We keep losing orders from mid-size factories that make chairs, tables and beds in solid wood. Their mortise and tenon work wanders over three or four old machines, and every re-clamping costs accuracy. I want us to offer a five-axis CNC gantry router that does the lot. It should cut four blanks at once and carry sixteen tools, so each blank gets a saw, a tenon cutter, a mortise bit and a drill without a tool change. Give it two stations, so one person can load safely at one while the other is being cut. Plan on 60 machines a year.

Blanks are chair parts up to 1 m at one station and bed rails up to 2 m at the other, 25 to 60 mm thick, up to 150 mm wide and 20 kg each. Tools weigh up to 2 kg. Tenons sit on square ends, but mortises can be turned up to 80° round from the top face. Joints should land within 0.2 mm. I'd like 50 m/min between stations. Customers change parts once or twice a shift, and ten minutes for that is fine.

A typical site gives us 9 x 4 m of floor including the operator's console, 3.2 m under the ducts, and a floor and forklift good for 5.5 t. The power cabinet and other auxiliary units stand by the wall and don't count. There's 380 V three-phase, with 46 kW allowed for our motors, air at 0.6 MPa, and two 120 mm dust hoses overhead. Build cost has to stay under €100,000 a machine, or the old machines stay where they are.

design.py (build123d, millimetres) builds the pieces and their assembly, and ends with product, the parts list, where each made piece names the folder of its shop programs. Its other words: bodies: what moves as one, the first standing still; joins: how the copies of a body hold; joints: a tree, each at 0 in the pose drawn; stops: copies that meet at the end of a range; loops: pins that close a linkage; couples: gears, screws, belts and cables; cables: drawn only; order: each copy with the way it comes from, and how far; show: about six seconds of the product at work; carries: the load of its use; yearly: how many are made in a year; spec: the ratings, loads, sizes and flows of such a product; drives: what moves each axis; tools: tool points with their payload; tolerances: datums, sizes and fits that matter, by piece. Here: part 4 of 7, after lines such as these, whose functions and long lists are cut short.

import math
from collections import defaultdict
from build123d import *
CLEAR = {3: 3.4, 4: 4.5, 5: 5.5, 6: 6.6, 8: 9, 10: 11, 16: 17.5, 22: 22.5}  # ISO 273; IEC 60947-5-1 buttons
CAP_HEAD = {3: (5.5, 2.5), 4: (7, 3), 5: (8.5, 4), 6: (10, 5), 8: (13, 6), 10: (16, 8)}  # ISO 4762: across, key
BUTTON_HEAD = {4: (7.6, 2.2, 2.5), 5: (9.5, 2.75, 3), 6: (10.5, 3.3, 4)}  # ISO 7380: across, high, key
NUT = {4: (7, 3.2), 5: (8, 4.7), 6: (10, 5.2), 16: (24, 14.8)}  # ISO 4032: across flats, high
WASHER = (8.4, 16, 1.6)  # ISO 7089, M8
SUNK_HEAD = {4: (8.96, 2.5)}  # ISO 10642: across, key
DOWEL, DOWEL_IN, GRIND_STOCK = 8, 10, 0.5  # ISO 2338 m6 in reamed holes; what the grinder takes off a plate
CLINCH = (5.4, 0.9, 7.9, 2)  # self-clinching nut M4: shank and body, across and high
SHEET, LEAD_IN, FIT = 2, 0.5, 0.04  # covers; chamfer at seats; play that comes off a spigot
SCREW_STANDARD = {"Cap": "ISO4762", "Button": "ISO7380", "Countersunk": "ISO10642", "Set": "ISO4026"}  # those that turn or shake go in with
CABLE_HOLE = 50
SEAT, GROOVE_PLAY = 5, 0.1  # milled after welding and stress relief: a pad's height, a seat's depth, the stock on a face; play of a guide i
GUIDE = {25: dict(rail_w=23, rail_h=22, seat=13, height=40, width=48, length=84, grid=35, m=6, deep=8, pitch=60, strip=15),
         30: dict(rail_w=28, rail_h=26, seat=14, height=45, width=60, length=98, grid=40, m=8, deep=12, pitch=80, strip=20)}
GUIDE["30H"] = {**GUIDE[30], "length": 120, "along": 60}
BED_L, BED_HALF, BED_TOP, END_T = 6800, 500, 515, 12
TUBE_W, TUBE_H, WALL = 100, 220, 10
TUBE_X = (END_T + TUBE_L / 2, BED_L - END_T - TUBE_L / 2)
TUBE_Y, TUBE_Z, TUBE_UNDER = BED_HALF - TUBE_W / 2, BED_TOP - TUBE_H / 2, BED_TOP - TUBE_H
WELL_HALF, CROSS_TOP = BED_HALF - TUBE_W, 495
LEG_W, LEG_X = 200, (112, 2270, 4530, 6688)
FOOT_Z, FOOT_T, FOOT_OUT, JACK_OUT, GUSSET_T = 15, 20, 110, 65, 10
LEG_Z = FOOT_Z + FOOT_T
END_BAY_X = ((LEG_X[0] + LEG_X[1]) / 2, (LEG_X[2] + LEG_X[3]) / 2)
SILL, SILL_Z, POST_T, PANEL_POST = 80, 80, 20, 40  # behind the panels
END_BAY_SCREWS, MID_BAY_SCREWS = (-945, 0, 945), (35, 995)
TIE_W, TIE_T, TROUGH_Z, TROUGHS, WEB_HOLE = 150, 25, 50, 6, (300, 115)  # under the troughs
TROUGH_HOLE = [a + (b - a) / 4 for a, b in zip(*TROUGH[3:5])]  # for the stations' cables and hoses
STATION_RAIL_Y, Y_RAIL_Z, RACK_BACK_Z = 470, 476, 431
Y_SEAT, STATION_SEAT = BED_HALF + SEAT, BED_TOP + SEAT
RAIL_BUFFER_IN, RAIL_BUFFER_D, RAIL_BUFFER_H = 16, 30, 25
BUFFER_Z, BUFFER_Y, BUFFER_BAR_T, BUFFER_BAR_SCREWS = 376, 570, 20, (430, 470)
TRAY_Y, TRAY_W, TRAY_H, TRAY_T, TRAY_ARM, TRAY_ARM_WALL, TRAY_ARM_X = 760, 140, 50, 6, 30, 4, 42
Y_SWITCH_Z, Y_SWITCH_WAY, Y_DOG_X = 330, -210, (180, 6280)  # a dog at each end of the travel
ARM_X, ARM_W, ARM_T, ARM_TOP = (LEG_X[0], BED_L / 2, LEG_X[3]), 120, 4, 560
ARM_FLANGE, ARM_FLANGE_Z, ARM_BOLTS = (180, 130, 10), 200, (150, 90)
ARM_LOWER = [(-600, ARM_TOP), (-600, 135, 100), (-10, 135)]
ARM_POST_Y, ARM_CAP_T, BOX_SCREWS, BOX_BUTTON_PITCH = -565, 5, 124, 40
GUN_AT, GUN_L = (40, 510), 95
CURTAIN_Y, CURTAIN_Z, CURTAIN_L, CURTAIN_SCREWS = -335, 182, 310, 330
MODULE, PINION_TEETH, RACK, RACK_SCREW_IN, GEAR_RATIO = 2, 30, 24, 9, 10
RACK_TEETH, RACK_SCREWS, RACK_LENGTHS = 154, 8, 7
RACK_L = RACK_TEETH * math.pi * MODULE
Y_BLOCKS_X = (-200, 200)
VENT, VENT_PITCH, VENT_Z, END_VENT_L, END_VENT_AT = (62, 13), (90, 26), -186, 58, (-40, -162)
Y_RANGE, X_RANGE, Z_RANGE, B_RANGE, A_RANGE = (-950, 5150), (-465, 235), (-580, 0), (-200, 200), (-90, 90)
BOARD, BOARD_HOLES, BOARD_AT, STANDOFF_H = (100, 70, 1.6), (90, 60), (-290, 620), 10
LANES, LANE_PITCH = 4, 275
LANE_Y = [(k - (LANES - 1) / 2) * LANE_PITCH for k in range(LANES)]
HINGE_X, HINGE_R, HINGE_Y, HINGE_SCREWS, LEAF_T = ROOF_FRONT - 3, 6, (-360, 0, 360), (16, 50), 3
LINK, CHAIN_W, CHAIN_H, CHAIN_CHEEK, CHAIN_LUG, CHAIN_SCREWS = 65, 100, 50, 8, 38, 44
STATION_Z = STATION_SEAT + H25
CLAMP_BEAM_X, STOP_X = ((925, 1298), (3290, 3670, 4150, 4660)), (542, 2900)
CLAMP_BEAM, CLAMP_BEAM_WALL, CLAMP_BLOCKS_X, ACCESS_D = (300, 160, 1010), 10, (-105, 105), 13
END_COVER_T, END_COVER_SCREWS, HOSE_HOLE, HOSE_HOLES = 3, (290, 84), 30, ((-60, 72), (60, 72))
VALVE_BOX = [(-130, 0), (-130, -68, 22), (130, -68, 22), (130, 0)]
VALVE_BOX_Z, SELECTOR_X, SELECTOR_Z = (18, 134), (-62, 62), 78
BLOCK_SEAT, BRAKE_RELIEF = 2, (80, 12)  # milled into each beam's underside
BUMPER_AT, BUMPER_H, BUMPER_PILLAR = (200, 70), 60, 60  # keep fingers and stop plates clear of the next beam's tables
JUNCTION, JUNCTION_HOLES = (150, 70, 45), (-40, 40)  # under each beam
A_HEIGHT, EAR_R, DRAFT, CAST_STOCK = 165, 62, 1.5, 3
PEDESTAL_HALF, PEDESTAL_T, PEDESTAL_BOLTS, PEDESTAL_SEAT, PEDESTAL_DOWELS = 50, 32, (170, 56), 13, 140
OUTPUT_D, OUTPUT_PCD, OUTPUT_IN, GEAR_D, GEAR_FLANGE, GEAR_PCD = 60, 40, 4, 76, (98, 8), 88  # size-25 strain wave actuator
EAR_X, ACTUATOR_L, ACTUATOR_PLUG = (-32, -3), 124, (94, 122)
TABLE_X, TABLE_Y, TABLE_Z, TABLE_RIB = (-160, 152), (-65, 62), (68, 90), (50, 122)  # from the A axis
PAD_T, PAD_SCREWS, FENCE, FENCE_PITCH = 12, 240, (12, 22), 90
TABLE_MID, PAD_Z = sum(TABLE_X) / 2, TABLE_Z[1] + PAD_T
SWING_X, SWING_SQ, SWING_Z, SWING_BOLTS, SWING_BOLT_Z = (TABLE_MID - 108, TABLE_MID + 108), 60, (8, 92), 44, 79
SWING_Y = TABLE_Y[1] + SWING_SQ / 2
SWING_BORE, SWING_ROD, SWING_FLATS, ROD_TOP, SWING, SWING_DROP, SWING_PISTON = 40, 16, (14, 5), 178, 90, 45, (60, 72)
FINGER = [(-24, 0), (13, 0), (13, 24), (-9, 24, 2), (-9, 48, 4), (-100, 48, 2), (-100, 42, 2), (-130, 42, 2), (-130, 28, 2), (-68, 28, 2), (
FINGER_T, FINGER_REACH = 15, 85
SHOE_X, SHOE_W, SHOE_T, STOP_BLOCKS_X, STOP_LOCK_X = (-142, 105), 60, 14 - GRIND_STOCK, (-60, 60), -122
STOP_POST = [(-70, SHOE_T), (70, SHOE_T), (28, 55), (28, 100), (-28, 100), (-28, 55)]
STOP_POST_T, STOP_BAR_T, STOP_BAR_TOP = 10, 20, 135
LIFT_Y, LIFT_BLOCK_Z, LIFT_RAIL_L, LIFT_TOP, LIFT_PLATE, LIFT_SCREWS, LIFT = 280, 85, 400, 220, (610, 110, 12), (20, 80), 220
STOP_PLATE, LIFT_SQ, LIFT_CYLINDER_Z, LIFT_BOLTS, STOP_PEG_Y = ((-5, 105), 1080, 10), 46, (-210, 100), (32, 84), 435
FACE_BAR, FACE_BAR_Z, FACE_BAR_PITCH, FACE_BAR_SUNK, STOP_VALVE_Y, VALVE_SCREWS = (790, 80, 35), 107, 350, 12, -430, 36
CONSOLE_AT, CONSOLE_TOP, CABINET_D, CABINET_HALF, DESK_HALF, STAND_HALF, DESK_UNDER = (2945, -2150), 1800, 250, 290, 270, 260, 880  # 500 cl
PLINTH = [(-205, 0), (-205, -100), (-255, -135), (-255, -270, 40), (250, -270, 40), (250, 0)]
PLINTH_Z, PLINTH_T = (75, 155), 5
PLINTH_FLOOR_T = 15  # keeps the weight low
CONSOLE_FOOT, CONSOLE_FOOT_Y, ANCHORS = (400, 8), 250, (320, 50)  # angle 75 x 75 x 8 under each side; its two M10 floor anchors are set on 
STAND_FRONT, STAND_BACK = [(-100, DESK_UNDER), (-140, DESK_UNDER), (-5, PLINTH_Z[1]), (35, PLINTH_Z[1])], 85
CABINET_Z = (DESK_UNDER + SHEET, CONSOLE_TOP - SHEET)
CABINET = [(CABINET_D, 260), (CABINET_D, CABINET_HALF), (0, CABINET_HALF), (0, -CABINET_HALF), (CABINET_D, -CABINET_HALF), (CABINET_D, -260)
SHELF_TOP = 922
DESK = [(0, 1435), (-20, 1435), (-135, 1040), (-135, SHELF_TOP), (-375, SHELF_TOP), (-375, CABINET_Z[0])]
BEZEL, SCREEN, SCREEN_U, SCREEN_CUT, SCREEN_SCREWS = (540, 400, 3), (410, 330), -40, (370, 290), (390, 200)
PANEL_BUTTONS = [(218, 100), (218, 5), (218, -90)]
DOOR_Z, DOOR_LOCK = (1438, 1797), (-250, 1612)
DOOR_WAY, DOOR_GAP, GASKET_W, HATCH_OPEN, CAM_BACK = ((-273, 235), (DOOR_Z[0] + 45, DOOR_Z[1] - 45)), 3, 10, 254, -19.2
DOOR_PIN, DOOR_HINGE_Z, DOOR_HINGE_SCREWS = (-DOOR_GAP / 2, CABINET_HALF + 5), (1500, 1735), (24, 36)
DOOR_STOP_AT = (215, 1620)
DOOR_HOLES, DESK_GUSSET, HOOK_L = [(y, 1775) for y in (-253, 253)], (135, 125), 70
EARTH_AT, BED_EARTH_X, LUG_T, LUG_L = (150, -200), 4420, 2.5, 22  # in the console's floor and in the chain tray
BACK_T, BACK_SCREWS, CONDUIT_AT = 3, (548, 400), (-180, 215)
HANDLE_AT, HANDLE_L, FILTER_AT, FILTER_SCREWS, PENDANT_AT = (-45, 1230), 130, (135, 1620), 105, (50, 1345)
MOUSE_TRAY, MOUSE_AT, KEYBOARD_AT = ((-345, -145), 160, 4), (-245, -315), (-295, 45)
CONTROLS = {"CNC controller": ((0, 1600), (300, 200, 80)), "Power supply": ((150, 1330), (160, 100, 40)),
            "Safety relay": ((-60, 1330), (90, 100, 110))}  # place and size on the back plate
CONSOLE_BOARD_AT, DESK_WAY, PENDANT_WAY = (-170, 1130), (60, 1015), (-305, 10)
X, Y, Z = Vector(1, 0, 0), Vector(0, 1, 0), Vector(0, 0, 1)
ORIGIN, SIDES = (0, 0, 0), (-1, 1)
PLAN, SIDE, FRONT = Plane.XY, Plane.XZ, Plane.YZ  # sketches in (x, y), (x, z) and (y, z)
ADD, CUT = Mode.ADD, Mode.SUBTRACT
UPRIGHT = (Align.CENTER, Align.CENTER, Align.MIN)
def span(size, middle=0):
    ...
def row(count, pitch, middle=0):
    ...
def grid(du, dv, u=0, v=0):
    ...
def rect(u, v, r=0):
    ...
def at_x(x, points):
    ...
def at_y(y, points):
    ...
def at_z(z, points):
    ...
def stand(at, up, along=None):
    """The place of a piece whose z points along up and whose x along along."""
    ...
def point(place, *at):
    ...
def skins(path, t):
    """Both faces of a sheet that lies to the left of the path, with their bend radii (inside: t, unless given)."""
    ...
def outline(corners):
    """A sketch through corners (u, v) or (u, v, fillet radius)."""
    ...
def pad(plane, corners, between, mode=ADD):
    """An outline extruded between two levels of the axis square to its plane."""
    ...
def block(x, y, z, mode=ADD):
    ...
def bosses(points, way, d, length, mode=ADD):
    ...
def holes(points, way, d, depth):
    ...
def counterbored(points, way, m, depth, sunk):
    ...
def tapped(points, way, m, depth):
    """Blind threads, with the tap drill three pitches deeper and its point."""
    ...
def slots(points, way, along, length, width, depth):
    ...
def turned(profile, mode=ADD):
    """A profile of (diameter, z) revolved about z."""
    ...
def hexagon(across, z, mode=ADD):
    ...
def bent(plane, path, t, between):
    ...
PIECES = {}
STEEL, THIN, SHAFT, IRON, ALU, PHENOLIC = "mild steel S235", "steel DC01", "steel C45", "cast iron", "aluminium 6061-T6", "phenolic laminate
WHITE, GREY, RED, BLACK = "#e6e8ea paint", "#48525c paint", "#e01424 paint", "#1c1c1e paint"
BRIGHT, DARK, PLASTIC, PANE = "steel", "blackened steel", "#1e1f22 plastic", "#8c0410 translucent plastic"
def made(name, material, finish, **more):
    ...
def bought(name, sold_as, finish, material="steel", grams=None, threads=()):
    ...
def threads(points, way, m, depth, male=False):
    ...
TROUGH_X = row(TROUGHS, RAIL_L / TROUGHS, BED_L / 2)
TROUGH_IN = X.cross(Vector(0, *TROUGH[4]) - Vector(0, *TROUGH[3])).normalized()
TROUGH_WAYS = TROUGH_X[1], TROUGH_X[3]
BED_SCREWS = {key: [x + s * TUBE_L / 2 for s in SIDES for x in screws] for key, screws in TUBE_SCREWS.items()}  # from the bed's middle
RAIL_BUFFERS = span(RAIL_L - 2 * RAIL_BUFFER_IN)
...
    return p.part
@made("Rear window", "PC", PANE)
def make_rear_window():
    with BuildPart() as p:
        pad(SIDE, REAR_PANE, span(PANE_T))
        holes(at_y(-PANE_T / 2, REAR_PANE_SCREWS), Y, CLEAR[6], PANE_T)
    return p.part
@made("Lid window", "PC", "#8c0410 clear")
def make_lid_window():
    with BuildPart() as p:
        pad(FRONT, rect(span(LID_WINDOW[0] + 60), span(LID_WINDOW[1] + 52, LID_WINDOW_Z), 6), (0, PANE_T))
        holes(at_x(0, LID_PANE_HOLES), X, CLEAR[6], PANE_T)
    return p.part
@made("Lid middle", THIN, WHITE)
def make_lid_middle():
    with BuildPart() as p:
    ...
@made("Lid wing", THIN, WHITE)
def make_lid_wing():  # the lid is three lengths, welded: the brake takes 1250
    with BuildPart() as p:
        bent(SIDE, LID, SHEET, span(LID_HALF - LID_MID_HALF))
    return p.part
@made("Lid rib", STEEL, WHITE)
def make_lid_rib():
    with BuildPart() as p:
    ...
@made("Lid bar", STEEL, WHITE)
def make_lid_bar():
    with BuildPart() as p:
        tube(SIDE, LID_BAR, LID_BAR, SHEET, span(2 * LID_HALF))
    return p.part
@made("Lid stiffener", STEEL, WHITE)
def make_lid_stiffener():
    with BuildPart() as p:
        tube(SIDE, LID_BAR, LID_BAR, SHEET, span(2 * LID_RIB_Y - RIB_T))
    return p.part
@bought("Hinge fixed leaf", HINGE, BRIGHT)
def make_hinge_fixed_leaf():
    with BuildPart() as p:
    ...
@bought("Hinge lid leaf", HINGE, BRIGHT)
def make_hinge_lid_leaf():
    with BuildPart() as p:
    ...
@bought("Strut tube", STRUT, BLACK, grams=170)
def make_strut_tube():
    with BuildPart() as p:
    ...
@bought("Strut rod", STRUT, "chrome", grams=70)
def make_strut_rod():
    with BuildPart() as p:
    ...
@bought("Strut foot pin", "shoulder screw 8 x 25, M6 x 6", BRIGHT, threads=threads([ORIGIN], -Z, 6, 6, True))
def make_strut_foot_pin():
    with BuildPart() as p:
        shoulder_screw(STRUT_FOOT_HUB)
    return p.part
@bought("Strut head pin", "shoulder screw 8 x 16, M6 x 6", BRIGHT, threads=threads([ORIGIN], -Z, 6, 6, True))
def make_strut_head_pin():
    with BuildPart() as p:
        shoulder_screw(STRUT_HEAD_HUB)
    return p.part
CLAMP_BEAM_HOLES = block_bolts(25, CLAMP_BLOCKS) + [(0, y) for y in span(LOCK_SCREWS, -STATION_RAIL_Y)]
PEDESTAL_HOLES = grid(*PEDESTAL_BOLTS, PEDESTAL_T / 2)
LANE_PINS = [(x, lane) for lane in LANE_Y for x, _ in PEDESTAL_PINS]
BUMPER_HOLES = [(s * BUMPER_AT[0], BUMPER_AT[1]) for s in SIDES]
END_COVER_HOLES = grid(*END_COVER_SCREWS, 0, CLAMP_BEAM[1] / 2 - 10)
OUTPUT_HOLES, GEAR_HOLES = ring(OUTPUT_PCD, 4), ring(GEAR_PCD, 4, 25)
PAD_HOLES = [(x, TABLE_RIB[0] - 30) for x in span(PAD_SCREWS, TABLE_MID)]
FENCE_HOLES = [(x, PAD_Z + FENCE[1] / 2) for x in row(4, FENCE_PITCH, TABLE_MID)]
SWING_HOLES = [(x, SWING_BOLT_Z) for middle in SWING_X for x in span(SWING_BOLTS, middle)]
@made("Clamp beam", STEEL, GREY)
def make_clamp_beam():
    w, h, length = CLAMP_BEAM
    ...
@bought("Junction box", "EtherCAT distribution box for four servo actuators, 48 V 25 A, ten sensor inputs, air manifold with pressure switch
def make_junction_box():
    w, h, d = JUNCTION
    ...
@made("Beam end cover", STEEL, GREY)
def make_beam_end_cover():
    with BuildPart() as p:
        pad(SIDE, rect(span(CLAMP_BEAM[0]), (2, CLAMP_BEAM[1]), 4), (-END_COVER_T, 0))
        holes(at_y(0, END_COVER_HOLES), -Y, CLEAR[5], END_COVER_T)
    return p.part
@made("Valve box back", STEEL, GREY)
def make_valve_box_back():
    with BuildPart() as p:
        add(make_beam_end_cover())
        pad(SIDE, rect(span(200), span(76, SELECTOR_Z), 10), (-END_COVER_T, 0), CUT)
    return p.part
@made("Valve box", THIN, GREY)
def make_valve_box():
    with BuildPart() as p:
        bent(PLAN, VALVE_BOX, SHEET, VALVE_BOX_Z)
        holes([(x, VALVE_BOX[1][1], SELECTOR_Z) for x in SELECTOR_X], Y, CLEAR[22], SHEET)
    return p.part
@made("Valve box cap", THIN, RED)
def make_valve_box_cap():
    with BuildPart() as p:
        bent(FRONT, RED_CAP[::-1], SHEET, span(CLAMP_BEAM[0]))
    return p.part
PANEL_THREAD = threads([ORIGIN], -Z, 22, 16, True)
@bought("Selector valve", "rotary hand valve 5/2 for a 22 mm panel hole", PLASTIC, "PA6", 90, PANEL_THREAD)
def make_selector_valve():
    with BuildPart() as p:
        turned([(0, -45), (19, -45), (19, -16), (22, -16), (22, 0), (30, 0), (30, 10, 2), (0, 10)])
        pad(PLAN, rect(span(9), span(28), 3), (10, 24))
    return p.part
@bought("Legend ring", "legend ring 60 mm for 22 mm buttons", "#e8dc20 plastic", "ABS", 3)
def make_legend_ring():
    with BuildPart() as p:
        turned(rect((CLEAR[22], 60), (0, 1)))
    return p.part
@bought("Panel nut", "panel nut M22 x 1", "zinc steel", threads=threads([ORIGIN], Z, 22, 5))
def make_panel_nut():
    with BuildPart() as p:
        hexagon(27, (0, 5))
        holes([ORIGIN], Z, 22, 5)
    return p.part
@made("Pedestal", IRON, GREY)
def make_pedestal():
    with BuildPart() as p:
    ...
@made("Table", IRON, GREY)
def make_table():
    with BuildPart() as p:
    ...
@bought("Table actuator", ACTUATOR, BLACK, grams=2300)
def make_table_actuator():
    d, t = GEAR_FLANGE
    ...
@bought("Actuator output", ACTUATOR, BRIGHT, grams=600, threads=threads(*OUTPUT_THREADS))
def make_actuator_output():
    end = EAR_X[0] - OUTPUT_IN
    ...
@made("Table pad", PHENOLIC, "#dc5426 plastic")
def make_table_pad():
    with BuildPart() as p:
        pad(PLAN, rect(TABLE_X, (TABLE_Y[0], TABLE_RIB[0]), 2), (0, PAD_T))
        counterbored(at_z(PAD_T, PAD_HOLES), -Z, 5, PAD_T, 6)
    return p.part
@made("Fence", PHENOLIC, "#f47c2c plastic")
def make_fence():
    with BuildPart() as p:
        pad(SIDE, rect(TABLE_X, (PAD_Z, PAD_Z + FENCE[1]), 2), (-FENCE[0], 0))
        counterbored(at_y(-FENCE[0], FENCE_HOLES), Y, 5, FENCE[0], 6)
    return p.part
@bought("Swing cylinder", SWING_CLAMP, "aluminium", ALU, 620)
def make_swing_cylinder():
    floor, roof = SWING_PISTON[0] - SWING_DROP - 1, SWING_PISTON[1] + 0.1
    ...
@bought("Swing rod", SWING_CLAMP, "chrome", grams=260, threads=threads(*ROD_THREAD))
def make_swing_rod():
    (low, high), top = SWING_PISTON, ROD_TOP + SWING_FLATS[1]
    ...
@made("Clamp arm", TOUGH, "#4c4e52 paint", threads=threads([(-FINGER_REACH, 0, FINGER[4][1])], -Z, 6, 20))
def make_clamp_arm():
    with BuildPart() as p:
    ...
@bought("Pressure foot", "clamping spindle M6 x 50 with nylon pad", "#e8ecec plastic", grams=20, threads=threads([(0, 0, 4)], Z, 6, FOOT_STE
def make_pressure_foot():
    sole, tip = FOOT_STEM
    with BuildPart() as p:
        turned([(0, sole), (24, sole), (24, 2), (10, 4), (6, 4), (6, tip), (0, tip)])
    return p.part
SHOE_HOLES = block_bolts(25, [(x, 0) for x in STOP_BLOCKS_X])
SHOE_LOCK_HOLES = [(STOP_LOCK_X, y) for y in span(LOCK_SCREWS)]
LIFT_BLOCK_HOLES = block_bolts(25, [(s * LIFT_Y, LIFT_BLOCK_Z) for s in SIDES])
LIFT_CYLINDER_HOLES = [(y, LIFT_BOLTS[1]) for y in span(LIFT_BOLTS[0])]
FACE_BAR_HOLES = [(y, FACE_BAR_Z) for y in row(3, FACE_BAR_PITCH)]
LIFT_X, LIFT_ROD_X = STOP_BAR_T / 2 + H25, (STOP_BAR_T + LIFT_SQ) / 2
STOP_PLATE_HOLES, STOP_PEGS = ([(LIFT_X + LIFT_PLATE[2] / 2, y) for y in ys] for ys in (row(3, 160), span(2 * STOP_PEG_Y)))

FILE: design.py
@made("Stop shoe", STEEL, GREY)
def make_stop_shoe():
    with BuildPart() as p:
        block(SHOE_X, span(SHOE_W), (0, SHOE_T))
        holes(at_z(0, SHOE_HOLES + SHOE_LOCK_HOLES), Z, CLEAR[6], SHOE_T)
    return p.part


@made("Stop post", STEEL, GREY)
def make_stop_post():
    with BuildPart() as p:
        pad(SIDE, STOP_POST, span(STOP_POST_T))
    return p.part


@made("Stop bar", STEEL, GREY)
def make_stop_bar():
    end, face = STATION_RAIL_Y - STOP_POST_T / 2, -STOP_BAR_T / 2
    half = [(380, 40), (420, SHOE_T), (end, SHOE_T), (end, STOP_BAR_TOP)]
    with BuildPart() as p:
        pad(FRONT, half + [(-y, z) for y, z in half[::-1]], span(STOP_BAR_T))
        counterbored(at_x(face, LIFT_BLOCK_HOLES), X, 6, STOP_BAR_T, 7)
        holes(at_x(face, LIFT_CYLINDER_HOLES), X, 6, STOP_BAR_T)
        holes(at_x(face, FACE_BAR_HOLES), X, 8, STOP_BAR_T)
        tapped(at_x(-face, BUMPER_HOLES), -X, 6, 12)
        tapped([(0, y, STOP_BAR_TOP) for y in span(VALVE_SCREWS, STOP_VALVE_Y)], -Z, 4, 10)
    return p.part


@bought("Bumper pillar", "steel pillar M6 x 60, male and female", DARK,
        threads=threads([ORIGIN], -Z, 6, 10, True) + threads([(0, 0, BUMPER_PILLAR)], -Z, 6, 12))
def make_bumper_pillar():
    with BuildPart() as p:
        hexagon(13, (0, BUMPER_PILLAR))
        bosses([ORIGIN], -Z, 6, 10)
        holes([(0, 0, BUMPER_PILLAR)], -Z, 6, 12)
    return p.part


@made("Face bar", PHENOLIC, "#8e4434 plastic")
def make_face_bar():
    length, h, t = FACE_BAR
    with BuildPart() as p:
        pad(FRONT, rect(span(length), span(h, FACE_BAR_Z), 4), (-t, 0))
        holes(at_x(-t, FACE_BAR_HOLES), X, CLEAR[8], t)
        holes(at_x(-t, FACE_BAR_HOLES), X, WASHER[1] + 2, FACE_BAR_SUNK)
    return p.part


@made("Lift plate", STEEL, GREY)
def make_lift_plate():
    w, h, t = LIFT_PLATE
    with BuildPart() as p:
        block((0, t), span(w), (-h, 0))
        holes([(0, s * LIFT_Y, -down) for s in SIDES for down in LIFT_SCREWS], X, 6, t)
        tapped([(t / 2, y, 0) for _, y in STOP_PLATE_HOLES], -Z, 6, 12)
    return p.part


@made("Stop plate", ALU, "aluminium")
def make_stop_plate():
    (front, back), length, t = STOP_PLATE
    with BuildPart() as p:
        pad(PLAN, rect((front, back), span(length), 5), (0, t))
        holes(at_z(0, STOP_PLATE_HOLES + STOP_PEGS), Z, CLEAR[6], t)
        holes([(LIFT_ROD_X, 0, 0)], Z, CLEAR[8], t)
    return p.part


LIFT_CYLINDER = "pneumatic cylinder, 40 bore, 220 stroke, with magnetic switches"
LIFT_ROD_THREAD = [(0, 0, LIFT_TOP)], -Z, 8, 18


@bought("Lift cylinder", LIFT_CYLINDER, "aluminium", ALU, 900)
def make_lift_cylinder():
    low, high = LIFT_CYLINDER_Z
    with BuildPart() as p:
        pad(PLAN, rect(span(LIFT_SQ), span(LIFT_SQ), 2), LIFT_CYLINDER_Z)
        turned([(0, low + 20), (40, low + 20), (40, low + 40.2 + LIFT), (16.1, low + 40.2 + LIFT), (16.1, high), (0, high)], CUT)
        holes(at_x(-LIFT_SQ / 2, LIFT_CYLINDER_HOLES), X, CLEAR[6], LIFT_SQ)
    return p.part


@bought("Lift rod", LIFT_CYLINDER, "chrome", grams=680, threads=threads(*LIFT_ROD_THREAD))
def make_lift_rod():
    low = LIFT_CYLINDER_Z[0] + 20.1
    with BuildPart() as p:
        turned([(0, low), (39.9, low), (39.9, low + 20), (16, low + 20), (16, LIFT_TOP), (0, LIFT_TOP)])
        holes(*LIFT_ROD_THREAD)
    return p.part


@bought("Brake valve", "push-button air valve 3/2, G1/8", "aluminium", ALU, 110)
def make_brake_valve():
    with BuildPart() as p:
        block(span(26), span(52), (0, 30))
        bosses([(0, -26, 15)], -Y, 24, 26)
        holes([(0, y, 30) for y in span(VALVE_SCREWS)], -Z, CLEAR[4], 30)
        holes([(0, y, 30) for y in span(VALVE_SCREWS)], -Z, 8, 18)
    return p.part


# ================================================================ console
SLOPE_TOP, SLOPE_FOOT = (Vector(x, 0, z) for x, z in DESK[1:3])
PANEL = stand((SLOPE_TOP + SLOPE_FOOT) / 2, (SLOPE_TOP - SLOPE_FOOT).cross(Y).normalized(), -Y)  # on the desk's sloping face
SCREEN_HOLES = grid(*SCREEN_SCREWS, SCREEN_U)
DOOR_HINGE_HOLES = [(DOOR_PIN[0] + DOOR_HINGE_SCREWS[0], z) for middle in DOOR_HINGE_Z for z in span(DOOR_HINGE_SCREWS[1], middle)]
BACK_HOLES = [(y, z) for y in span(BACK_SCREWS[0]) for z in row(3, BACK_SCREWS[1], sum(CABINET_Z) / 2)]
HANDLE_HOLES = [(HANDLE_AT[0], z) for z in span(HANDLE_L, HANDLE_AT[1])]
FILTER_HOLES = grid(FILTER_SCREWS, FILTER_SCREWS)


def panel_cutouts(place, depth):
    """The openings for screen and buttons, cut down from z = 0 of place."""
    way = -Plane(place).z_dir
    extrude(place * outline(rect(span(SCREEN_CUT[0], SCREEN_U), span(SCREEN_CUT[1]), 3)), depth, dir=way, mode=CUT)
    holes(seen_from(Pos(), place, at_z(0, SCREEN_HOLES)), way, CLEAR[5], depth)
    holes(seen_from(Pos(), place, at_z(0, PANEL_BUTTONS)), way, CLEAR[22], depth)


def plinth_plate(t):
    half = skins(PLINTH, SHEET)[0][1:-1]
    pad(PLAN, half + [(x, -y, r) for x, y, r in half[::-1]], (0, t))


@made("Plinth top", STEEL, WHITE)
def make_plinth_top():
    with BuildPart() as p:
        plinth_plate(PLINTH_T)
    return p.part


@made("Plinth floor", STEEL, WHITE)
def make_plinth_floor():
    with BuildPart() as p:
        plinth_plate(PLINTH_FLOOR_T)
    return p.part


@made("Plinth skirt", THIN, WHITE)
def make_plinth_skirt():
    with BuildPart() as p:
        bent(PLAN, PLINTH, SHEET, span(PLINTH_Z[1] - PLINTH_Z[0] - PLINTH_T - PLINTH_FLOOR_T))
    return p.part


@made("Console foot", STEEL, WHITE)
def make_console_foot():  # its lower leg points outward, so that the anchors can be reached beside the plinth
    (length, t), high = CONSOLE_FOOT, PLINTH_Z[0]
    with BuildPart() as p:
        pad(FRONT, [(0, 0), (high, 0), (high, t), (t, t, 8), (t, high), (0, high)], span(length))
        holes([(x, ANCHORS[1], 0) for x in span(ANCHORS[0])], Z, 12, t)
    return p.part


@made("Stand front", THIN, WHITE)
def make_stand_front():
    with BuildPart() as p:
        bent(SIDE, STAND_FRONT, SHEET, span(2 * (STAND_HALF - SHEET)))
    return p.part


@made("Stand side", THIN, WHITE)
def make_stand_side():
    with BuildPart() as p:
        pad(SIDE, [*STAND_FRONT[1:3], (STAND_BACK, PLINTH_Z[1]), (STAND_BACK, DESK_UNDER)], span(SHEET))
    return p.part


@made("Desk gusset", STEEL, WHITE)
def make_desk_gusset():
    (x, top), (foot_x, foot_z), (reach, drop) = *STAND_FRONT[1:3], DESK_GUSSET
    slope = (foot_x - x) / (top - foot_z)
    with BuildPart() as p:
        pad(SIDE, [(x - reach, top), (x - 8, top), (x + 8 * slope, top - 8), (x + drop * slope, top - drop), (x + drop * slope - 10, top - drop), (x - reach, top - 10)], span(ARM_T))
    return p.part


@made("Stand back", THIN, WHITE)
def make_stand_back():
    with BuildPart() as p:
        block((-SHEET, 0), span(2 * (STAND_HALF - SHEET)), (PLINTH_Z[1], DESK_UNDER))
        holes(at_x(0, [CONDUIT_AT]), -X, CABLE_HOLE, SHEET)
    return p.part


@made("Console floor", THIN, WHITE)
def make_console_floor():
    with BuildPart() as p:
        block((DESK[-1][0], 0), span(2 * DESK_HALF), (0, SHEET))
        pad(PLAN, rect((0, CABINET_D), span(2 * CABINET_HALF), 2 * SHEET), (0, SHEET))
        pad(PLAN, rect((12, 72), span(120, CONDUIT_AT[0]), 15), (0, SHEET), CUT)
        holes([(*PENDANT_WAY, 0)], Z, 18, SHEET)
        holes([(*EARTH_AT, 0)], Z, CLEAR[6], SHEET)
    return p.part


@made("Cabinet", THIN, WHITE)
def make_cabinet():
    with BuildPart() as p:
        bent(PLAN, CABINET, SHEET, CABINET_Z)
        pad(FRONT, rect(span(2 * DESK_HALF - 30), (SHELF_TOP + 30, DESK[0][1] - 25), 10), (0, SHEET), CUT)
        pad(FRONT, rect(*DOOR_WAY, 10), (0, SHEET), CUT)
        holes(at_y(CABINET_HALF, [*DOOR_HINGE_HOLES, DOOR_STOP_AT]), -Y, CLEAR[6], SHEET)
        holes(at_x(CABINET_D, BACK_HOLES), -X, CLINCH[0], SHEET)
        holes(at_y(-CABINET_HALF, [FILTER_AT]), Y, 110, SHEET)
        holes(at_y(-CABINET_HALF, grid(FILTER_SCREWS, FILTER_SCREWS, *FILTER_AT)), Y, CLEAR[4], SHEET)
    return p.part


@made("Cabinet top", THIN, WHITE)
def make_cabinet_top():
    with BuildPart() as p:
        pad(PLAN, rect((0, CABINET_D), span(2 * CABINET_HALF), 2 * SHEET), (0, SHEET))
    return p.part


@made("Cabinet hatch", THIN, WHITE)
def make_cabinet_hatch():
    with BuildPart() as p:
        pad(FRONT, rect(span(2 * CABINET_HALF - 8), DOOR_Z, 3), (-SHEET, 0))
        holes(at_x(0, [DOOR_LOCK]), -X, CLEAR[22], SHEET)
        holes(at_x(0, DOOR_HOLES), -X, CLEAR[5], SHEET)  # it hangs by these while it is coated
    return p.part


@bought("Hatch gasket", "self-adhesive foam strip 10 x 4.5", "black rubber", "foam")
def make_hatch_gasket():  # squeezed by a third when the hatch is locked
    with BuildPart() as p:
        for out, mode in ((1 + GASKET_W, ADD), (1, CUT)):
            pad(FRONT, rect(*[(a - out, b + out) for a, b in DOOR_WAY], 10 + out), (0, 1.5 * DOOR_GAP), mode)
    return p.part


BUMPER = "rubber bumper 25 x 60 with M6 stud", "black rubber", "rubber EPDM", 40, threads([ORIGIN], -Z, 6, 10, True)


@bought("Station bumper", *BUMPER)
@bought("Hatch stop", *BUMPER)
def make_bumper():
    with BuildPart() as p:
        turned([(0, -10), (6, -10), (6, 0), (25, 0), (25, BUMPER_H, 2), (0, BUMPER_H)])
    return p.part


HATCH_HINGE = "corner hinge 60 mm, one leaf to weld and one to screw"


@bought("Hatch hinge fixed leaf", HATCH_HINGE, WHITE, STEEL)
def make_hatch_hinge_fixed_leaf():
    face = CABINET_HALF - DOOR_PIN[1]
    with BuildPart() as p:
        block((5, 36), (face, face + LEAF_T), span(60))
        for s in SIDES:
            bosses([(0, 0, s * 15)], Z * s, 8, 15)
            block((0, 5), (face, face + LEAF_T), (s * 15, s * 30))
        bosses([(0, 0, -15)], Z, 3.9, 30)
        holes([(DOOR_HINGE_SCREWS[0], face, z) for z in span(DOOR_HINGE_SCREWS[1])], Y, CLEAR[5], LEAF_T)
    return p.part


@bought("Hatch hinge door leaf", HATCH_HINGE, WHITE, STEEL)
def make_hatch_hinge_door_leaf():
    with BuildPart() as p:
        block((-DOOR_GAP / 2, 0.5), (-40, -8), span(60))
        block((-DOOR_GAP / 2, 0.5), (-8, 0), span(29.8))
        bosses([(0, 0, -14.9)], Z, 8, 29.8)
        holes([(0, 0, -15)], Z, 4, 30)
    return p.part


@made("Cabinet back", STEEL, WHITE)
def make_cabinet_back():
    with BuildPart() as p:
        pad(FRONT, rect(span(2 * CABINET_HALF - 8), CABINET_Z, 3), (0, BACK_T))
        holes(at_x(0, BACK_HOLES), X, CLEAR[5], BACK_T)
        holes(at_x(0, [h for at, size in CONTROLS.values() for h in ear_holes(size, *at)]), X, CLEAR[4], BACK_T)
        holes(at_x(0, grid(*BOARD_HOLES, *CONSOLE_BOARD_AT)), X, 3, BACK_T)
        slots([(0, y, z) for y in row(5, VENT_PITCH[0]) for z in row(3, VENT_PITCH[1], 970)], X, Y, VENT[0], 8, BACK_T)
    return p.part


@made("Desk", THIN, WHITE)
def make_desk():
    with BuildPart() as p:
        bent(SIDE, DESK, SHEET, span(2 * (DESK_HALF - SHEET)))
        panel_cutouts(PANEL, SHEET)
        holes([(DESK[2][0], *DESK_WAY)], X, 18, SHEET)  # leads of keyboard and mouse
    return p.part


@made("Desk side", THIN, WHITE)
def make_desk_side():
    with BuildPart() as p:
        pad(SIDE, [*skins(DESK, SHEET)[0], (0, CABINET_Z[0])], span(SHEET))
        holes(at_y(-SHEET / 2, HANDLE_HOLES), Y, CLEAR[5], SHEET)  # handle on one side, hook on the other
    return p.part


@made("Mouse tray", STEEL, WHITE)
def make_mouse_tray():
    with BuildPart() as p:
        bent(FRONT, [(0, -35), (0, 0), (-MOUSE_TRAY[1], 0)], MOUSE_TRAY[2], MOUSE_TRAY[0])
    return p.part


@made("Bezel", "aluminium 5052-H32", BLACK)
def make_bezel():
    (left, right), (low, high) = span(BEZEL[0]), span(BEZEL[1])
    with BuildPart() as p:
        pad(PLAN, [(left, low, 4), (right, low, 4), (right, high, 30), (left, high, 30)], (0, BEZEL[2]))
        panel_cutouts(Pos(0, 0, BEZEL[2]), BEZEL[2])
    return p.part


SCREEN_THREADS = at_z(0, grid(*SCREEN_SCREWS)), Z, 4, 8


@bought("Screen", "panel monitor 17 inch, 24 V 25 W", "#2a2c2e plastic", ALU, 3800, threads(*SCREEN_THREADS))
def make_screen():
    with BuildPart() as p:
        pad(PLAN, rect(span(SCREEN[0]), span(SCREEN[1]), 5), (0, 10))
        block(span(340), span(272), (7, 10), CUT)
        pad(PLAN, rect(span(SCREEN_CUT[0] - 2), span(SCREEN_CUT[1] - 2), 4), (-28, 0))
        holes(*SCREEN_THREADS)
    return p.part


def push_button(d, height):  # buttons and hand valves are drawn in one with their moving part
    turned([(0, -40), (19, -40), (19, -16), (22, -16), (22, 0), (30, 0), (30, height - 9), (d, height - 8), (d, height, 3), (0, height)])


@bought("Off button", "push button 22 mm, red, NC, 24 V", "#e81848 plastic", "PA6", 35, PANEL_THREAD)
@bought("On button", "push button 22 mm, green, NO, 24 V", "#58c0a0 plastic", "PA6", 35, PANEL_THREAD)
def make_panel_button():
    with BuildPart() as p:
        push_button(32, 12)
    return p.part


@bought("Console stop button", "emergency stop button 22 mm, two NC contacts, 24 V", "#e01424 plastic", "PA6", 60, PANEL_THREAD)
def make_console_stop_button():
    with BuildPart() as p:
        push_button(42, 26)
    return p.part


HATCH_LOCK = "quarter-turn cabinet lock, 22 mm, with detent and cranked cam"


@bought("Hatch lock", HATCH_LOCK, "chrome", "zinc", 40, PANEL_THREAD)
def make_hatch_lock():
    with BuildPart() as p:
        turned([(12.1, -16), (22, -16), (22, 0), (30, 0), (27, 5), (16, 5), (16, -2), (12.1, -2)])
    return p.part


CAM_THREAD = [(0, 0, -19)], Z, 5, 12


@bought("Lock spindle", HATCH_LOCK, "chrome", "zinc", 15, threads(*CAM_THREAD))
def make_lock_spindle():
    with BuildPart() as p:
        turned([(0, -16.2), (12, -16.2), (12, -1.9), (15.8, -1.9), (15.8, 0), (0, 0)])
        block(span(8), span(8), (-19, 5))  # squares for the key and the cam
        holes(*CAM_THREAD)
    return p.part


@bought("Lock cam", HATCH_LOCK, "zinc steel", grams=18)
def make_lock_cam():
    grip = -2 * SHEET - DOOR_GAP
    with BuildPart() as p:
        pad(SIDE, [(8, -16.2), (-17, -16.2), (-17, grip), (-34, grip), (-34, grip - 3), (-20, grip - 3), (-20, CAM_BACK), (8, CAM_BACK)], span(16))
        for s in SIDES:
            pad(FRONT, [(s * 2, grip), (s * 8, grip), (s * 8, grip - 2.5)], (-34, -17), CUT)  # lead-in
        block(span(8.1), span(8.1), (CAM_BACK, 0), CUT)
    return p.part


HANDLE_THREADS = [(x, 0, 0) for x in span(HANDLE_L)], Z, 5, 12


@bought("Console handle", "bow handle 130 mm, M5", PLASTIC, "PA6", 60, threads(*HANDLE_THREADS))
def make_console_handle():
    reach = HANDLE_L / 2 + 7
    with BuildPart() as p:
        bent(SIDE, [(reach, 0), (reach, 42, 22), (-reach, 42, 22), (-reach, 0)], 14, span(16))
        holes(*HANDLE_THREADS)
    return p.part


@bought("Cable hook", "cable hook 70 mm, M5", PLASTIC, "PA6", 25, threads([ORIGIN], Z, 5, 12))
def make_cable_hook():
    with BuildPart() as p:
        pad(SIDE, [(-8, 0), (8, 0), (8, HOOK_L - 8, 3), (16, HOOK_L - 8, 2), (16, HOOK_L, 2), (-2, HOOK_L, 4), (-8, 25)], span(16))
        holes([ORIGIN], Z, 5, 12)
    return p.part


@bought("Filter fan", "filter fan 120 mm, 24 V 4 W", "#e4e2d4 plastic", "ABS", 320)
def make_filter_fan():
    with BuildPart() as p:
        pad(PLAN, rect(span(130), span(130), 6), (0, 8))
        bosses([ORIGIN], -Z, 108, 30)
        with Locations(*[(0, v, 8) for v in row(9, 12)]):
            Box(88, 6, 8, mode=CUT)
        holes(at_z(0, FILTER_HOLES), Z, CLEAR[4], 8)
    return p.part


MAGNET_T = 5


@bought("Pendant magnet", "neodymium magnet N35, 80 x 50 x 5, rubber-coated, 150 N", PLASTIC, "NdFeB", 150)
def make_pendant_magnet():
    with BuildPart() as p:
        pad(PLAN, rect(span(50), span(80), 5), (0, MAGNET_T))
    return p.part


@bought("Handwheel pendant", "handwheel pendant, 100 pulses, 24 V", "#5a5c60 plastic", "ABS", 420)
def make_handwheel_pendant():
    with BuildPart() as p:
        pad(PLAN, rect(span(76), span(170), 16), (MAGNET_T, 42))
        bosses([(0, -40, 42)], Z, 58, 18)
        bosses([(18, -30, 60)], Z, 10, 18)
        bosses([(x, 45, 42) for x in span(36)], Z, 20, 18)
    return p.part


@bought("Keyboard", "USB keyboard", "#38383c plastic", "ABS", 550)
def make_keyboard():
    with BuildPart() as p:
        pad(PLAN, rect(span(145), span(450), 8), (0, 18))
        with BuildSketch(PLAN.offset(18)), GridLocations(22, 22, 5, 19):
            Rectangle(18, 18)
        extrude(amount=6)
    return p.part


@bought("Mouse mat", "mouse mat 220 x 200", "#1c2058 plastic", "rubber", 70)
def make_mouse_mat():
    with BuildPart() as p:
        pad(PLAN, rect(span(200), span(220), 12), (0, 3))
    return p.part


@bought("Mouse", "USB mouse", PLASTIC, "ABS", 90)
def make_mouse():
    with BuildPart() as p:
        pad(PLAN, rect(span(110), span(62), 28), (0, 32))
        fillet(p.edges().group_by(Axis.Z)[-1], 20)
    return p.part


def boxed(name):
    w, h, d = size = CONTROLS[name][1]
    pad(PLAN, rect(span(w), span(h), 3), (0, d))
    block(span(w - 16), (-h / 2 - 10, -h / 2), (d - 28, d - 12))  # plug-in terminals
    ears(size)


@bought("CNC controller", "five-axis CNC controller with EtherCAT, 24 V 40 W", "#3c4044 paint", ALU, 2800)
def make_cnc_controller():
    with BuildPart() as p:
        boxed("CNC controller")
    return p.part


@bought("Power supply", "enclosed power supply 230 V to 24 V 10 A, fused", "aluminium", ALU, 700)
def make_power_supply():
    with BuildPart() as p:
        boxed("Power supply")
    return p.part


@bought("Safety relay", "programmable two-channel safety relay 24 V, with delayed outputs and position and standstill monitor", "#e8c818 plastic", "PA6", 600)
def make_safety_relay():
    with BuildPart() as p:
        boxed("Safety relay")
    return p.part


# ================================================================ screws and nuts
@bought("Washer M8", "ISO7089 M8", "zinc steel")
def make_washer():
    with BuildPart() as p:
        turned(rect(WASHER[:2], (0, WASHER[2])))
    return p.part


@bought("Clinch nut", "CLINCH M4", "zinc steel")
def make_clinch_nut():
    shank, sunk, body, high = CLINCH
    with BuildPart() as p:
        turned([(4, -sunk), (shank, -sunk), (shank, 0), (body, 0), (body, high), (4, high)])
    return p.part


def make_cap_screw(m, length):
    across, key = CAP_HEAD[m]
    with BuildPart() as p:
        turned([(0, -length), (m, -length), (m, 0), (across, 0), (across, m), (0, m)])
        hexagon(key, (0.45 * m, m), CUT)
    return p.part


def make_button_screw(m, length):
    across, high, key = BUTTON_HEAD[m]
    with BuildPart() as p:
        turned([(0, -length), (m, -length), (m, 0), (across, 0), (across, 0.3 * high), (0.48 * across, high), (0, high)])
        hexagon(key, (0.4 * high, high), CUT)
    return p.part


def make_countersunk_screw(m, length):
    across, key = SUNK_HEAD[m]
    with BuildPart() as p:
        turned([(0, -length), (m, -length), (m, (m - across) / 2), (across, 0), (0, 0)])
        hexagon(key, (-0.45 * m, 0), CUT)
    return p.part


def make_dowel(d, length):
    with BuildPart() as p:
        Cylinder(d / 2, length, align=UPRIGHT)
        chamfer(p.edges().filter_by(GeomType.CIRCLE), d / 10)
    return p.part


@bought("Diamond pin", "relieved locating pin 8 m6 x 20, hardened", BRIGHT)
def make_diamond_pin():  # its two lands set a pedestal's heading, and leave the distance to the round dowel free
    land, waist = DOWEL / 8, 0.35 * DOWEL
    with BuildPart() as p:
        add(make_dowel(DOWEL, 2 * DOWEL_IN))
        for s in SIDES:
            pad(PLAN, [(s * u, v) for u, v in ((land, DOWEL / 2), (waist, 0), (land, -DOWEL / 2), (DOWEL, -DOWEL / 2), (DOWEL, DOWEL / 2))], (DOWEL_IN, 2 * DOWEL_IN), CUT)
    return p.part


def make_set_screw(m, length):
    with BuildPart() as p:
        turned([(0, -length), (m - 2, -length), (m, 1 - length), (m, 0), (0, 0)])
        hexagon(m / 2, (-m / 2, 0), CUT)
    return p.part


def make_nut(m):
    with BuildPart() as p:
        hexagon(NUT[m][0], (0, NUT[m][1]))
        holes([ORIGIN], Z, m, NUT[m][1])
    return p.part


# ================================================================ putting it together
PLACES, BODIES = defaultdict(list), defaultdict(list, bed=[])
JOINS, JOINTS, COUPLES, LOOPS, DRIVES, CABLES = [], [], [], [], [], []


def listed(vector):
    return [round(c, 4) for c in vector]


def join(kind, copy, *others):
    JOINS.extend([copy, other, kind] for other in others)

class Bench:
    """A sub-assembly. Places and directions count in its frame, and its steps stand in the order of assembly."""

    def __init__(self, name, frame=Pos(), body="bed", steps=None):
        self.name, self.frame, self.body = name, frame, body
        self.steps = [] if steps is None else steps

    def within(self, frame, body=None):
        """The same bench, with another origin or for another body."""
        return Bench(self.name, self.frame * frame, body or self.body, self.steps)

    def spot(self, at):
        return listed(point(self.frame, *at))

    def way(self, along):
        return listed(point(self.frame, *along) - self.frame.position)

    def copy(self, piece, place=Pos(), body=None):
        PLACES[piece].append(self.frame * place)
        BODIES[body or self.body].append(name := f"{piece}-{len(PLACES[piece])}")
        return name

    def step(self, copies, come, travel=200):
        moves = {"path": [self.way(move) for move in come]} if isinstance(come, list) else {"from": self.way(come), "travel": travel}
        self.steps.append({"put": copies, **(moves if self.steps else {})})
        return copies

    def put(self, piece, place=Pos(), come=Z, travel=200, weld=()):
        name = self.step([self.copy(piece, place)], come, travel)[0]
        join("weld", name, *weld)  # MAG
        return name

    def several(self, piece, places, come=Z, travel=200):
        return self.step([self.copy(piece, place) for place in places], come, travel)

    def unit(self, parts, place=Pos(), come=Z, travel=200):
        """A bought unit: {piece: body}."""
        return self.step([self.copy(piece, place, body) for piece, body in parts.items()], come, travel)

    def mount(self, other, come=Z, travel=400):
        self.steps += [{"group": other.name, "steps": other.steps}]
        self.step([f"@{other.name}"], come, travel)

    def screws(self, m, length, heads, up, kind="Cap", reach=20):
        piece = f"{kind} screw M{m}x{length}"
        PIECES[piece] = {"bought": f"{SCREW_STANDARD[kind]} M{m}x{length}"}
        return self.several(piece, [stand(at, up) for at in heads], up, length + reach)

    def nuts(self, m, seats, up, reach=0):
        PIECES[f"Nut M{m}"] = {"bought": f"ISO4032 M{m}"}
        return self.several(f"Nut M{m}", [stand(at, up) for at in seats], up, 4 * m + reach)

    def dowels(self, length, tips, up, holder):
        """Pins whose leading ends stand at tips, driven home in the copy holder."""
        piece = f"Dowel {DOWEL}x{length}"
        PIECES[piece] = {"bought": f"ISO2338 {DOWEL}x{length}"}
        for pin in self.several(piece, [stand(at, up) for at in tips], up, length + 10):
            join("press", pin, holder)

    def joint(self, name, kind, on, moves, at, axis, limits=None, **more):
        JOINTS.append({"name": name, "type": kind, "on": on, "moves": moves, "at": self.spot(at), "axis": self.way(axis),
                       **({"range": list(limits)} if limits else {}), **more})

    def route(self, *points, body=None):
        """Points of a cable, on this bench's body."""
        return [(body or self.body, point(self.frame, *at)) for at in points]


def drive(joint, by, rated, peak, speed, brake=False):
    DRIVES.append({"joint": joint, "by": list(by), "rated": rated, "peak": peak, "speed": speed, "brake": brake})


def geared(follows, driver, ratio, between):
    COUPLES.append({"follows": follows, "drive": driver, "ratio": ratio, "between": between, "unit": True})


def flank(x, s):
    """A place on the floor under the bed's flank, with -y pointing outward: s is -1 on the near side."""
    return Pos(x, s * BED_HALF, 0) * Rot(0, 0, 90 + 90 * s)


def bed_end(s):
    """A place on the floor at an end of the bed, with +x pointing inward."""
    return Pos(BED_L * (1 + s) / 2, 0, 0) * Rot(0, 0, 90 + 90 * s)


def weld_bed(b):
    first = b.put("Bed end plate")
    tubes = {}
    for k, x in enumerate(TUBE_X):
        for s in SIDES:
            tubes[k, s] = b.put("Bed tube", flank(x, s) * Pos(0, TUBE_W / 2, TUBE_Z), X, weld=[tubes.get((k - 1, s), first)])
    b.put("Bed end plate", bed_end(1), X, weld=[tubes[1, s] for s in SIDES])
    for (k, s), under in tubes.items():
        b.put("Flank pad", flank(TUBE_X[k], s), Y * s, weld=[under])
        b.put("Station rail pad", Pos(TUBE_X[k], s * STATION_RAIL_Y, BED_TOP), weld=[under])

    def over(x, s):
        return tubes[x > BED_L / 2, s]

    for x in (LEG_X[0], LEG_X[-1]):
        b.put("Cross tube", Pos(x, 0, CROSS_TOP - TUBE_W / 2), weld=[over(x, s) for s in SIDES])
    legs = {(x, s): b.put("End leg" if s < 0 and x in ARM_X else "Leg", flank(x, s) * Pos(0, TUBE_W / 2, 0), Y * s, weld=[over(x, s)])
            for x in LEG_X for s in SIDES}
    for x in TROUGH_X:
        b.put("Trough", Pos(x, 0, 0), -Z, 400, weld=[over(x, s) for s in SIDES])
    for x in LEG_X:
        webs = [b.put("Leg web", Pos(x, 0, 0) * Rot(0, 0, 90 - 90 * s), -Z, 300, weld=[legs[x, s]]) for s in SIDES if x in LEG_X[1:-1]]
        b.put("Leg tie", Pos(x, 0, TROUGH_Z - TIE_T), -Z, weld=[legs[x, s] for s in SIDES] + webs)
    for s in SIDES:
        for left, right in zip(LEG_X, LEG_X[1:]):
            middle = (left + right) / 2
            bay, end = b.within(flank(middle, s)), middle in END_BAY_X
            sill = bay.put("End sill" if end else "Middle sill", Pos(0, SHEET + SILL / 2, SILL_Z), -Y, weld=[legs[left, s], legs[right, s]])
            for x in END_BAY_SCREWS if end else span(2 * MID_BAY_SCREWS[1]):
                bay.put("Panel post", Pos(x, SHEET, 0), -Y, weld=[sill, over(middle - s * x, s)])
            if not end:
                bay.put("Middle post", Pos(0, SHEET, 0), -Y, weld=[sill, tubes[0, s], tubes[1, s]])
    for (x, s), leg in legs.items():
        foot = b.within(flank(x, s))
        plate = foot.put("Foot plate", Pos(0, 0, FOOT_Z), -Z, weld=[leg])
        for u in span(LEG_W - 2 * WALL - 2 * GUSSET_T):
            foot.put("Foot gusset", Pos(u, 0, LEG_Z), -Y, weld=[plate, leg])
    tray_z = Y_CHAIN.position.Z - CHAIN_H / 2 - TRAY_T
    arms = [b.put("Tray arm", Pos(x + TRAY_ARM_X, BED_HALF, tray_z - TRAY_ARM / 2), Y, weld=[legs[x, 1]]) for x in LEG_X[:3]]
    b.put("Chain tray", Pos(0, TRAY_Y, tray_z), weld=arms)
    for x in Y_DOG_X:
        b.put("Switch dog", stand((x, BED_HALF, Y_SWITCH_Z), Y), Y, weld=[over(x, 1)])


def lay_rail(b, piece, size, place, screws, blocks, come, screw_l=30):
    """A rail screwed down, and its blocks, {body: [(piece, distance along it)]}, run on from the end come."""
    on, g = b.within(place), GUIDE[size]
    rail_copy = on.put(piece)
    on.screws(g["m"], screw_l, [(x, 0, g["seat"]) for x in screws], Z)
    if f"{piece} strip" in PIECES:
        join("glue", on.put(f"{piece} strip"), rail_copy)
    copies = [on.copy(name, Pos(x, 0, 0), body) for body, some in blocks.items() for name, x in some]
    on.step(copies, X * come, 2 * max(screws) + 400)
    return rail_copy


def lay_rack(b, place):
    on = b.within(place)
    rack = on.put("Rack")
    on.screws(6, 25, [(x, RACK_SCREW_IN, RACK - 7) for x in RACK_HOLES], Z)
    return rack


def station_bodies():
    return [(f"stop {k + 1}", x) for k, x in enumerate(STOP_X)], [(f"beam {k + 1}", x) for k, x in enumerate(sum(CLAMP_BEAM_X, ()))]


def dress_bed(b):
    feet = [tuple(point(flank(x, s), 0, -JACK_OUT, 0))[:2] for x in LEG_X for s in SIDES]
    b.several("Levelling foot", [Pos(*at) for at in feet], -Z)
    b.nuts(16, at_z(LEG_Z, feet), Z)
    b.several("Grommet 80", [stand(Vector(x, *TROUGH_HOLE) + TROUGH_IN * SHEET, TROUGH_IN) for x in TROUGH_WAYS], TROUGH_IN, 300)
    b.several("Grommet 30", [stand((x + GUSSET_T / 2, -WEB_HOLE[0], WEB_HOLE[1]), X) for x in LEG_X[1:-1]], X)
    stops, beams = station_bodies()
    for s in SIDES:
        side = b.within(flank(BED_L / 2, s))
        for x in END_BAY_X:
            bay = b.within(flank(x, s))
            bay.put("End panel", Pos(0, SHEET / 2, 0), -Y, 100)
            bay.screws(5, 12, at_y(0, END_PANEL_HOLES), -Y, "Button")
        side.several("Middle panel", [Pos(0, SHEET / 2, 0) * Rot(0, 0, turn) for turn in (0, 180)], -Y, 100)
        side.screws(5, 12, [(k * x, 0, z) for k in SIDES for x, z in MID_PANEL_HOLES], -Y, "Button")
        blocks = {}
        for bodies, offsets, brake_x in ((stops, STOP_BLOCKS_X, STOP_LOCK_X), (beams, CLAMP_BLOCKS_X, 0)):
            for body, x in bodies:
                blocks[body] = [("Station block", x + u - BED_L / 2) for u in offsets] + [("Rail brake", x + brake_x - BED_L / 2)] * (s < 0)
        lay_rail(b, "Station rail", 25, Pos(BED_L / 2, s * STATION_RAIL_Y, STATION_SEAT), BED_SCREWS[25], blocks, -1)
        lay_rail(b, "Y rail", 30, stand((BED_L / 2, s * Y_SEAT, Y_RAIL_Z), Y * s), BED_SCREWS[30],
                 {"gantry": [("Long block", CARRIAGE.position.X + x - BED_L / 2) for x in Y_BLOCKS_X]}, -1)
        for x in row(RACK_LENGTHS, RACK_L):
            side.put("Rack", stand((x, -SEAT, RACK_BACK_Z), -Y, -X), -Y)
        side.screws(6, 30, [(x, 7 - RACK - SEAT, RACK_BACK_Z - RACK_SCREW_IN) for x in BED_SCREWS["rack"]], -Y)
    for e in SIDES:
        end = b.within(bed_end(e))
        for s in SIDES:
            corner = end.within(Pos(0, s * BUFFER_Y, BUFFER_Z))
            corner.put("Buffer bar", Rot(90 - 90 * s, 0, 0), -X)
            corner.put("Gantry buffer", stand(ORIGIN, X), X, 60)
            end.put("Rail cap", stand((END_T / 2, s * BED_HALF, Y_RAIL_Z), Y * s), Y * s)
            end.screws(5, 30, [(END_T / 2, s * (BED_HALF + 20), Y_RAIL_Z)], Y * s)
        end.screws(10, 30, [(-BUFFER_BAR_T, s * y, BUFFER_Z) for s in SIDES for y in BUFFER_BAR_SCREWS], -X)
    buffers, rail_top = grid(RAIL_BUFFERS[1] * 2, 2 * STATION_RAIL_Y, BED_L / 2), STATION_SEAT + GUIDE[25]["rail_h"]
    b.several("Rail buffer", [Pos(*at) for at in at_z(rail_top, buffers)])
    b.screws(6, 35, at_z(rail_top + RAIL_BUFFER_H, buffers), Z)

    services = Bench("services", Pos(BED_L / 2, BED_HALF, 0))
    services.put("Service plate")
    for piece, (at, size) in SERVICES.items():
        services.put(piece, stand(at_y(SERVICE_T, [at])[0], Y), Y)
        services.screws(4, 8, at_y(SERVICE_T + EAR_T, ear_holes(size, *at)), Y)
    b.mount(services, [Y * 50, Z * 500])
    b.within(services.frame).screws(10, 25, at_y(SERVICE_T, ARM_HOLES), Y)
    lay_chain_run(b, "Y", Y_CHAIN, "bed")
    earth = b.within(Pos(BED_EARTH_X, TRAY_Y, Y_CHAIN.position.Z - CHAIN_H / 2))
    earth.put("Earth lug")
    earth.screws(6, 10, [(0, 0, LUG_T)], Z)


def lay_chain_run(b, axis, place, body):
    on = Bench(b.name, place, body, b.steps)
    on.put(f"{axis} chain run", come=Z, travel=100)
    on.screws(6, 12, [(u, y, v + 5) for u, y, v in run_screws(axis)], Z, "Button")


def lay_chain_loop(b, axis, place, body, come):
    loop = Bench(f"{axis} chain", place, body)
    links = chain_links(axis)[2:]
    loop.step([loop.copy(f"{axis} chain loop")] + [loop.copy(f"{axis} chain crossbar", link) for link in links], Z)
    on = Bench(b.name, place, body, b.steps)
    on.mount(loop, come)
    on.screws(6, 12, [(u, y, v + 5) for u, y, v in loop_screws(axis)], Z, "Button")


def button_arm(b, k):
    arm = Bench(f"button arm {k + 1}", flank(ARM_X[k], -1))
    flange = arm.put("Arm flange")
    strips = [arm.put("Arm belly", come=-Y, weld=[flange]), arm.put("Arm back", come=X, weld=[flange])]
    sides = [arm.put("Arm side", Pos(s * (ARM_W - ARM_T) / 2, 0, 0), X * s, weld=[flange, *strips]) for s in SIDES]
    arm.put("Arm cap", Pos(0, ARM_POST_Y, ARM_TOP), weld=sides)
    box = arm.within(Pos(0, ARM_POST_Y, ARM_TOP + ARM_CAP_T))
    box.step([box.copy("Button box base"), box.copy("Button box lid"), *[box.copy("Station button", Pos(x, 0, 68)) for x in row(3, BOX_BUTTON_PITCH)]], Z)
    box.screws(4, 45, at_z(40, BOX_HOLES), Z)
    for s in SIDES:
        if 0 <= k + s < len(ARM_X):
            arm.put("Light curtain", stand((s * ARM_W / 2, CURTAIN_Y, CURTAIN_Z), X * s), X * s)
            arm.screws(4, 8, at_x(s * (ARM_W / 2 + 3), CURTAIN_HOLES), X * s)
    if k == 1:
        gun = arm.within(Pos(GUN_AT[0], ARM_LOWER[0][0], GUN_AT[1]))
        gun.unit({"Blow gun": "bed", "Blow gun nozzle": "bed"}, come=-Y)
        gun.screws(4, 8, [(0, -3, 0)], -Y, reach=40)
    b.mount(arm, -Y)
    b.within(arm.frame).screws(10, 25, at_y(-ARM_FLANGE[2], ARM_HOLES), -Y)


def clamp_table(beam, lane):
    """A table with its actuator, pad, fence and two swing clamps, bolted to its pedestal."""
    label = f"{beam.body[-1]}{'abcd'[lane]}"
    t = Bench(f"table {label}", beam.frame * Pos(0, LANE_Y[lane], CLAMP_BEAM[1] + A_HEIGHT), f"table {label}")
    t.put("Table")
    actuator = t.unit({"Table actuator": t.body, "Actuator output": beam.body}, stand((EAR_X[0], 0, 0), -X), -X)
    t.screws(5, 20, at_x(EAR_X[0] - GEAR_FLANGE[1], GEAR_HOLES), -X, reach=130)
    t.put("Table pad", Pos(0, 0, TABLE_Z[1]))
    t.screws(5, 16, at_z(PAD_Z - 6, PAD_HOLES), Z)
    t.put("Fence", Pos(0, TABLE_RIB[0], 0))
    t.screws(5, 16, at_y(TABLE_RIB[0] - FENCE[0] + 6, FENCE_HOLES), -Y)
    clamps = [f"clamp {label}{k + 1}" for k in range(len(SWING_X))]
    # the four tables of a beam always tilt together, since one alone meets its neighbour at about 50 degrees; each is listed by itself
    t.joint(f"A {label}", "hinge", beam.body, t.body, ORIGIN, X, A_RANGE, after={clamp: SWING for clamp in clamps})
    drive(f"A {label}", actuator[::-1], 45, 135, 180, True)
    for clamp, x in zip(clamps, SWING_X):
        cylinder = t.within(Pos(x, SWING_Y, 0))
        pair = cylinder.unit({"Swing cylinder": t.body, "Swing rod": clamp}, come=Y)
        arm = cylinder.within(Pos(0, 0, ROD_TOP), clamp)
        arm.put("Clamp arm")
        arm.screws(8, 35, [(0, 0, FINGER[2][1])], Z)
        arm.put("Pressure foot", Pos(-FINGER_REACH, 0, 0), [-Z * 32, Y * 100])
        arm.nuts(6, [(-FINGER_REACH, 0, FINGER[4][1])], Z)
        cylinder.joint(clamp, "screw", t.body, clamp, (0, 0, SWING_Z[1]), Z, (0, SWING), pitch=-SWING_DROP * 360 / SWING)
        drive(clamp, pair, 18, 18, 180)  # 630 N at 0.6 MPa; it swings in the first third of its stroke and presses straight in the rest
    t.screws(8, 75, at_y(SWING_Y + SWING_SQ / 2, SWING_HOLES), Y)
    beam.mount(t, [-X * 10, Z * 300])
    beam.screws(8, 30, [(PEDESTAL_T - 10, y + LANE_Y[lane], z + CLAMP_BEAM[1] + A_HEIGHT) for y, z in OUTPUT_HOLES], X)
    return t


def clamp_beam(b, body, x):
    beam, (_, top, length) = Bench(body, Pos(x, 0, STATION_Z - BLOCK_SEAT), body), CLAMP_BEAM
    here = b.within(beam.frame, body)
    section, pins = beam.put("Clamp beam", Pos(0, 0, top / 2)), at_z(top - DOWEL_IN, LANE_PINS)
    beam.dowels(2 * DOWEL_IN, pins[::2], Z, section)
    for pin in beam.several("Diamond pin", [Pos(*at) for at in pins[1::2]], Z, 30):
        join("press", pin, section)
    beam.several("Station bumper", [stand((CLAMP_BEAM[0] / 2, y, z + BLOCK_SEAT), X) for y, z in BUMPER_HOLES], X)
    beam.several("Grommet 30", [Pos(u, v + y, top) for y in LANE_Y for u, v in HOSE_HOLES])
    beam.put("Junction box", stand(ORIGIN, -Z), -Z)
    beam.screws(4, 12, at_z(-EAR_T, ear_holes(JUNCTION)), -Z, "Button")
    here.mount(beam)
    here.screws(6, 14, at_z(CLAMP_BEAM_WALL, CLAMP_BEAM_HOLES), Z, reach=top)
    here.several("Pedestal", [Pos(0, y, top) for y in LANE_Y])
    here.screws(10, 25, [(u, v + y, top + PEDESTAL_SEAT) for y in LANE_Y for u, v in PEDESTAL_HOLES], Z)
    TABLES.extend((here, lane, clamp_table(here, lane)) for lane in range(LANES))
    box = Bench(f"valve box of {body}", beam.frame * Pos(0, -length / 2, 0), body)
    back = box.put("Valve box back")
    shell = box.put("Valve box", Pos(0, -END_COVER_T, 0), -Y, weld=[back])
    box.put("Valve box cap", Pos(0, -END_COVER_T, 0), weld=[back, shell])
    face = VALVE_BOX[1][1] - END_COVER_T
    for piece, y, up in (("Legend ring", face, -Y), ("Selector valve", face - 1, -Y), ("Panel nut", face + SHEET, Y)):
        box.several(piece, [stand((u, y, SELECTOR_Z), up) for u in SELECTOR_X], up, 100)
    here.mount(box, -Y)
    here.put("Beam end cover", Pos(0, length / 2, 0) * Rot(0, 0, 180), Y)
    for s in SIDES:
        here.screws(5, 12, at_y(s * (length / 2 + END_COVER_T), END_COVER_HOLES), Y * s, "Button")
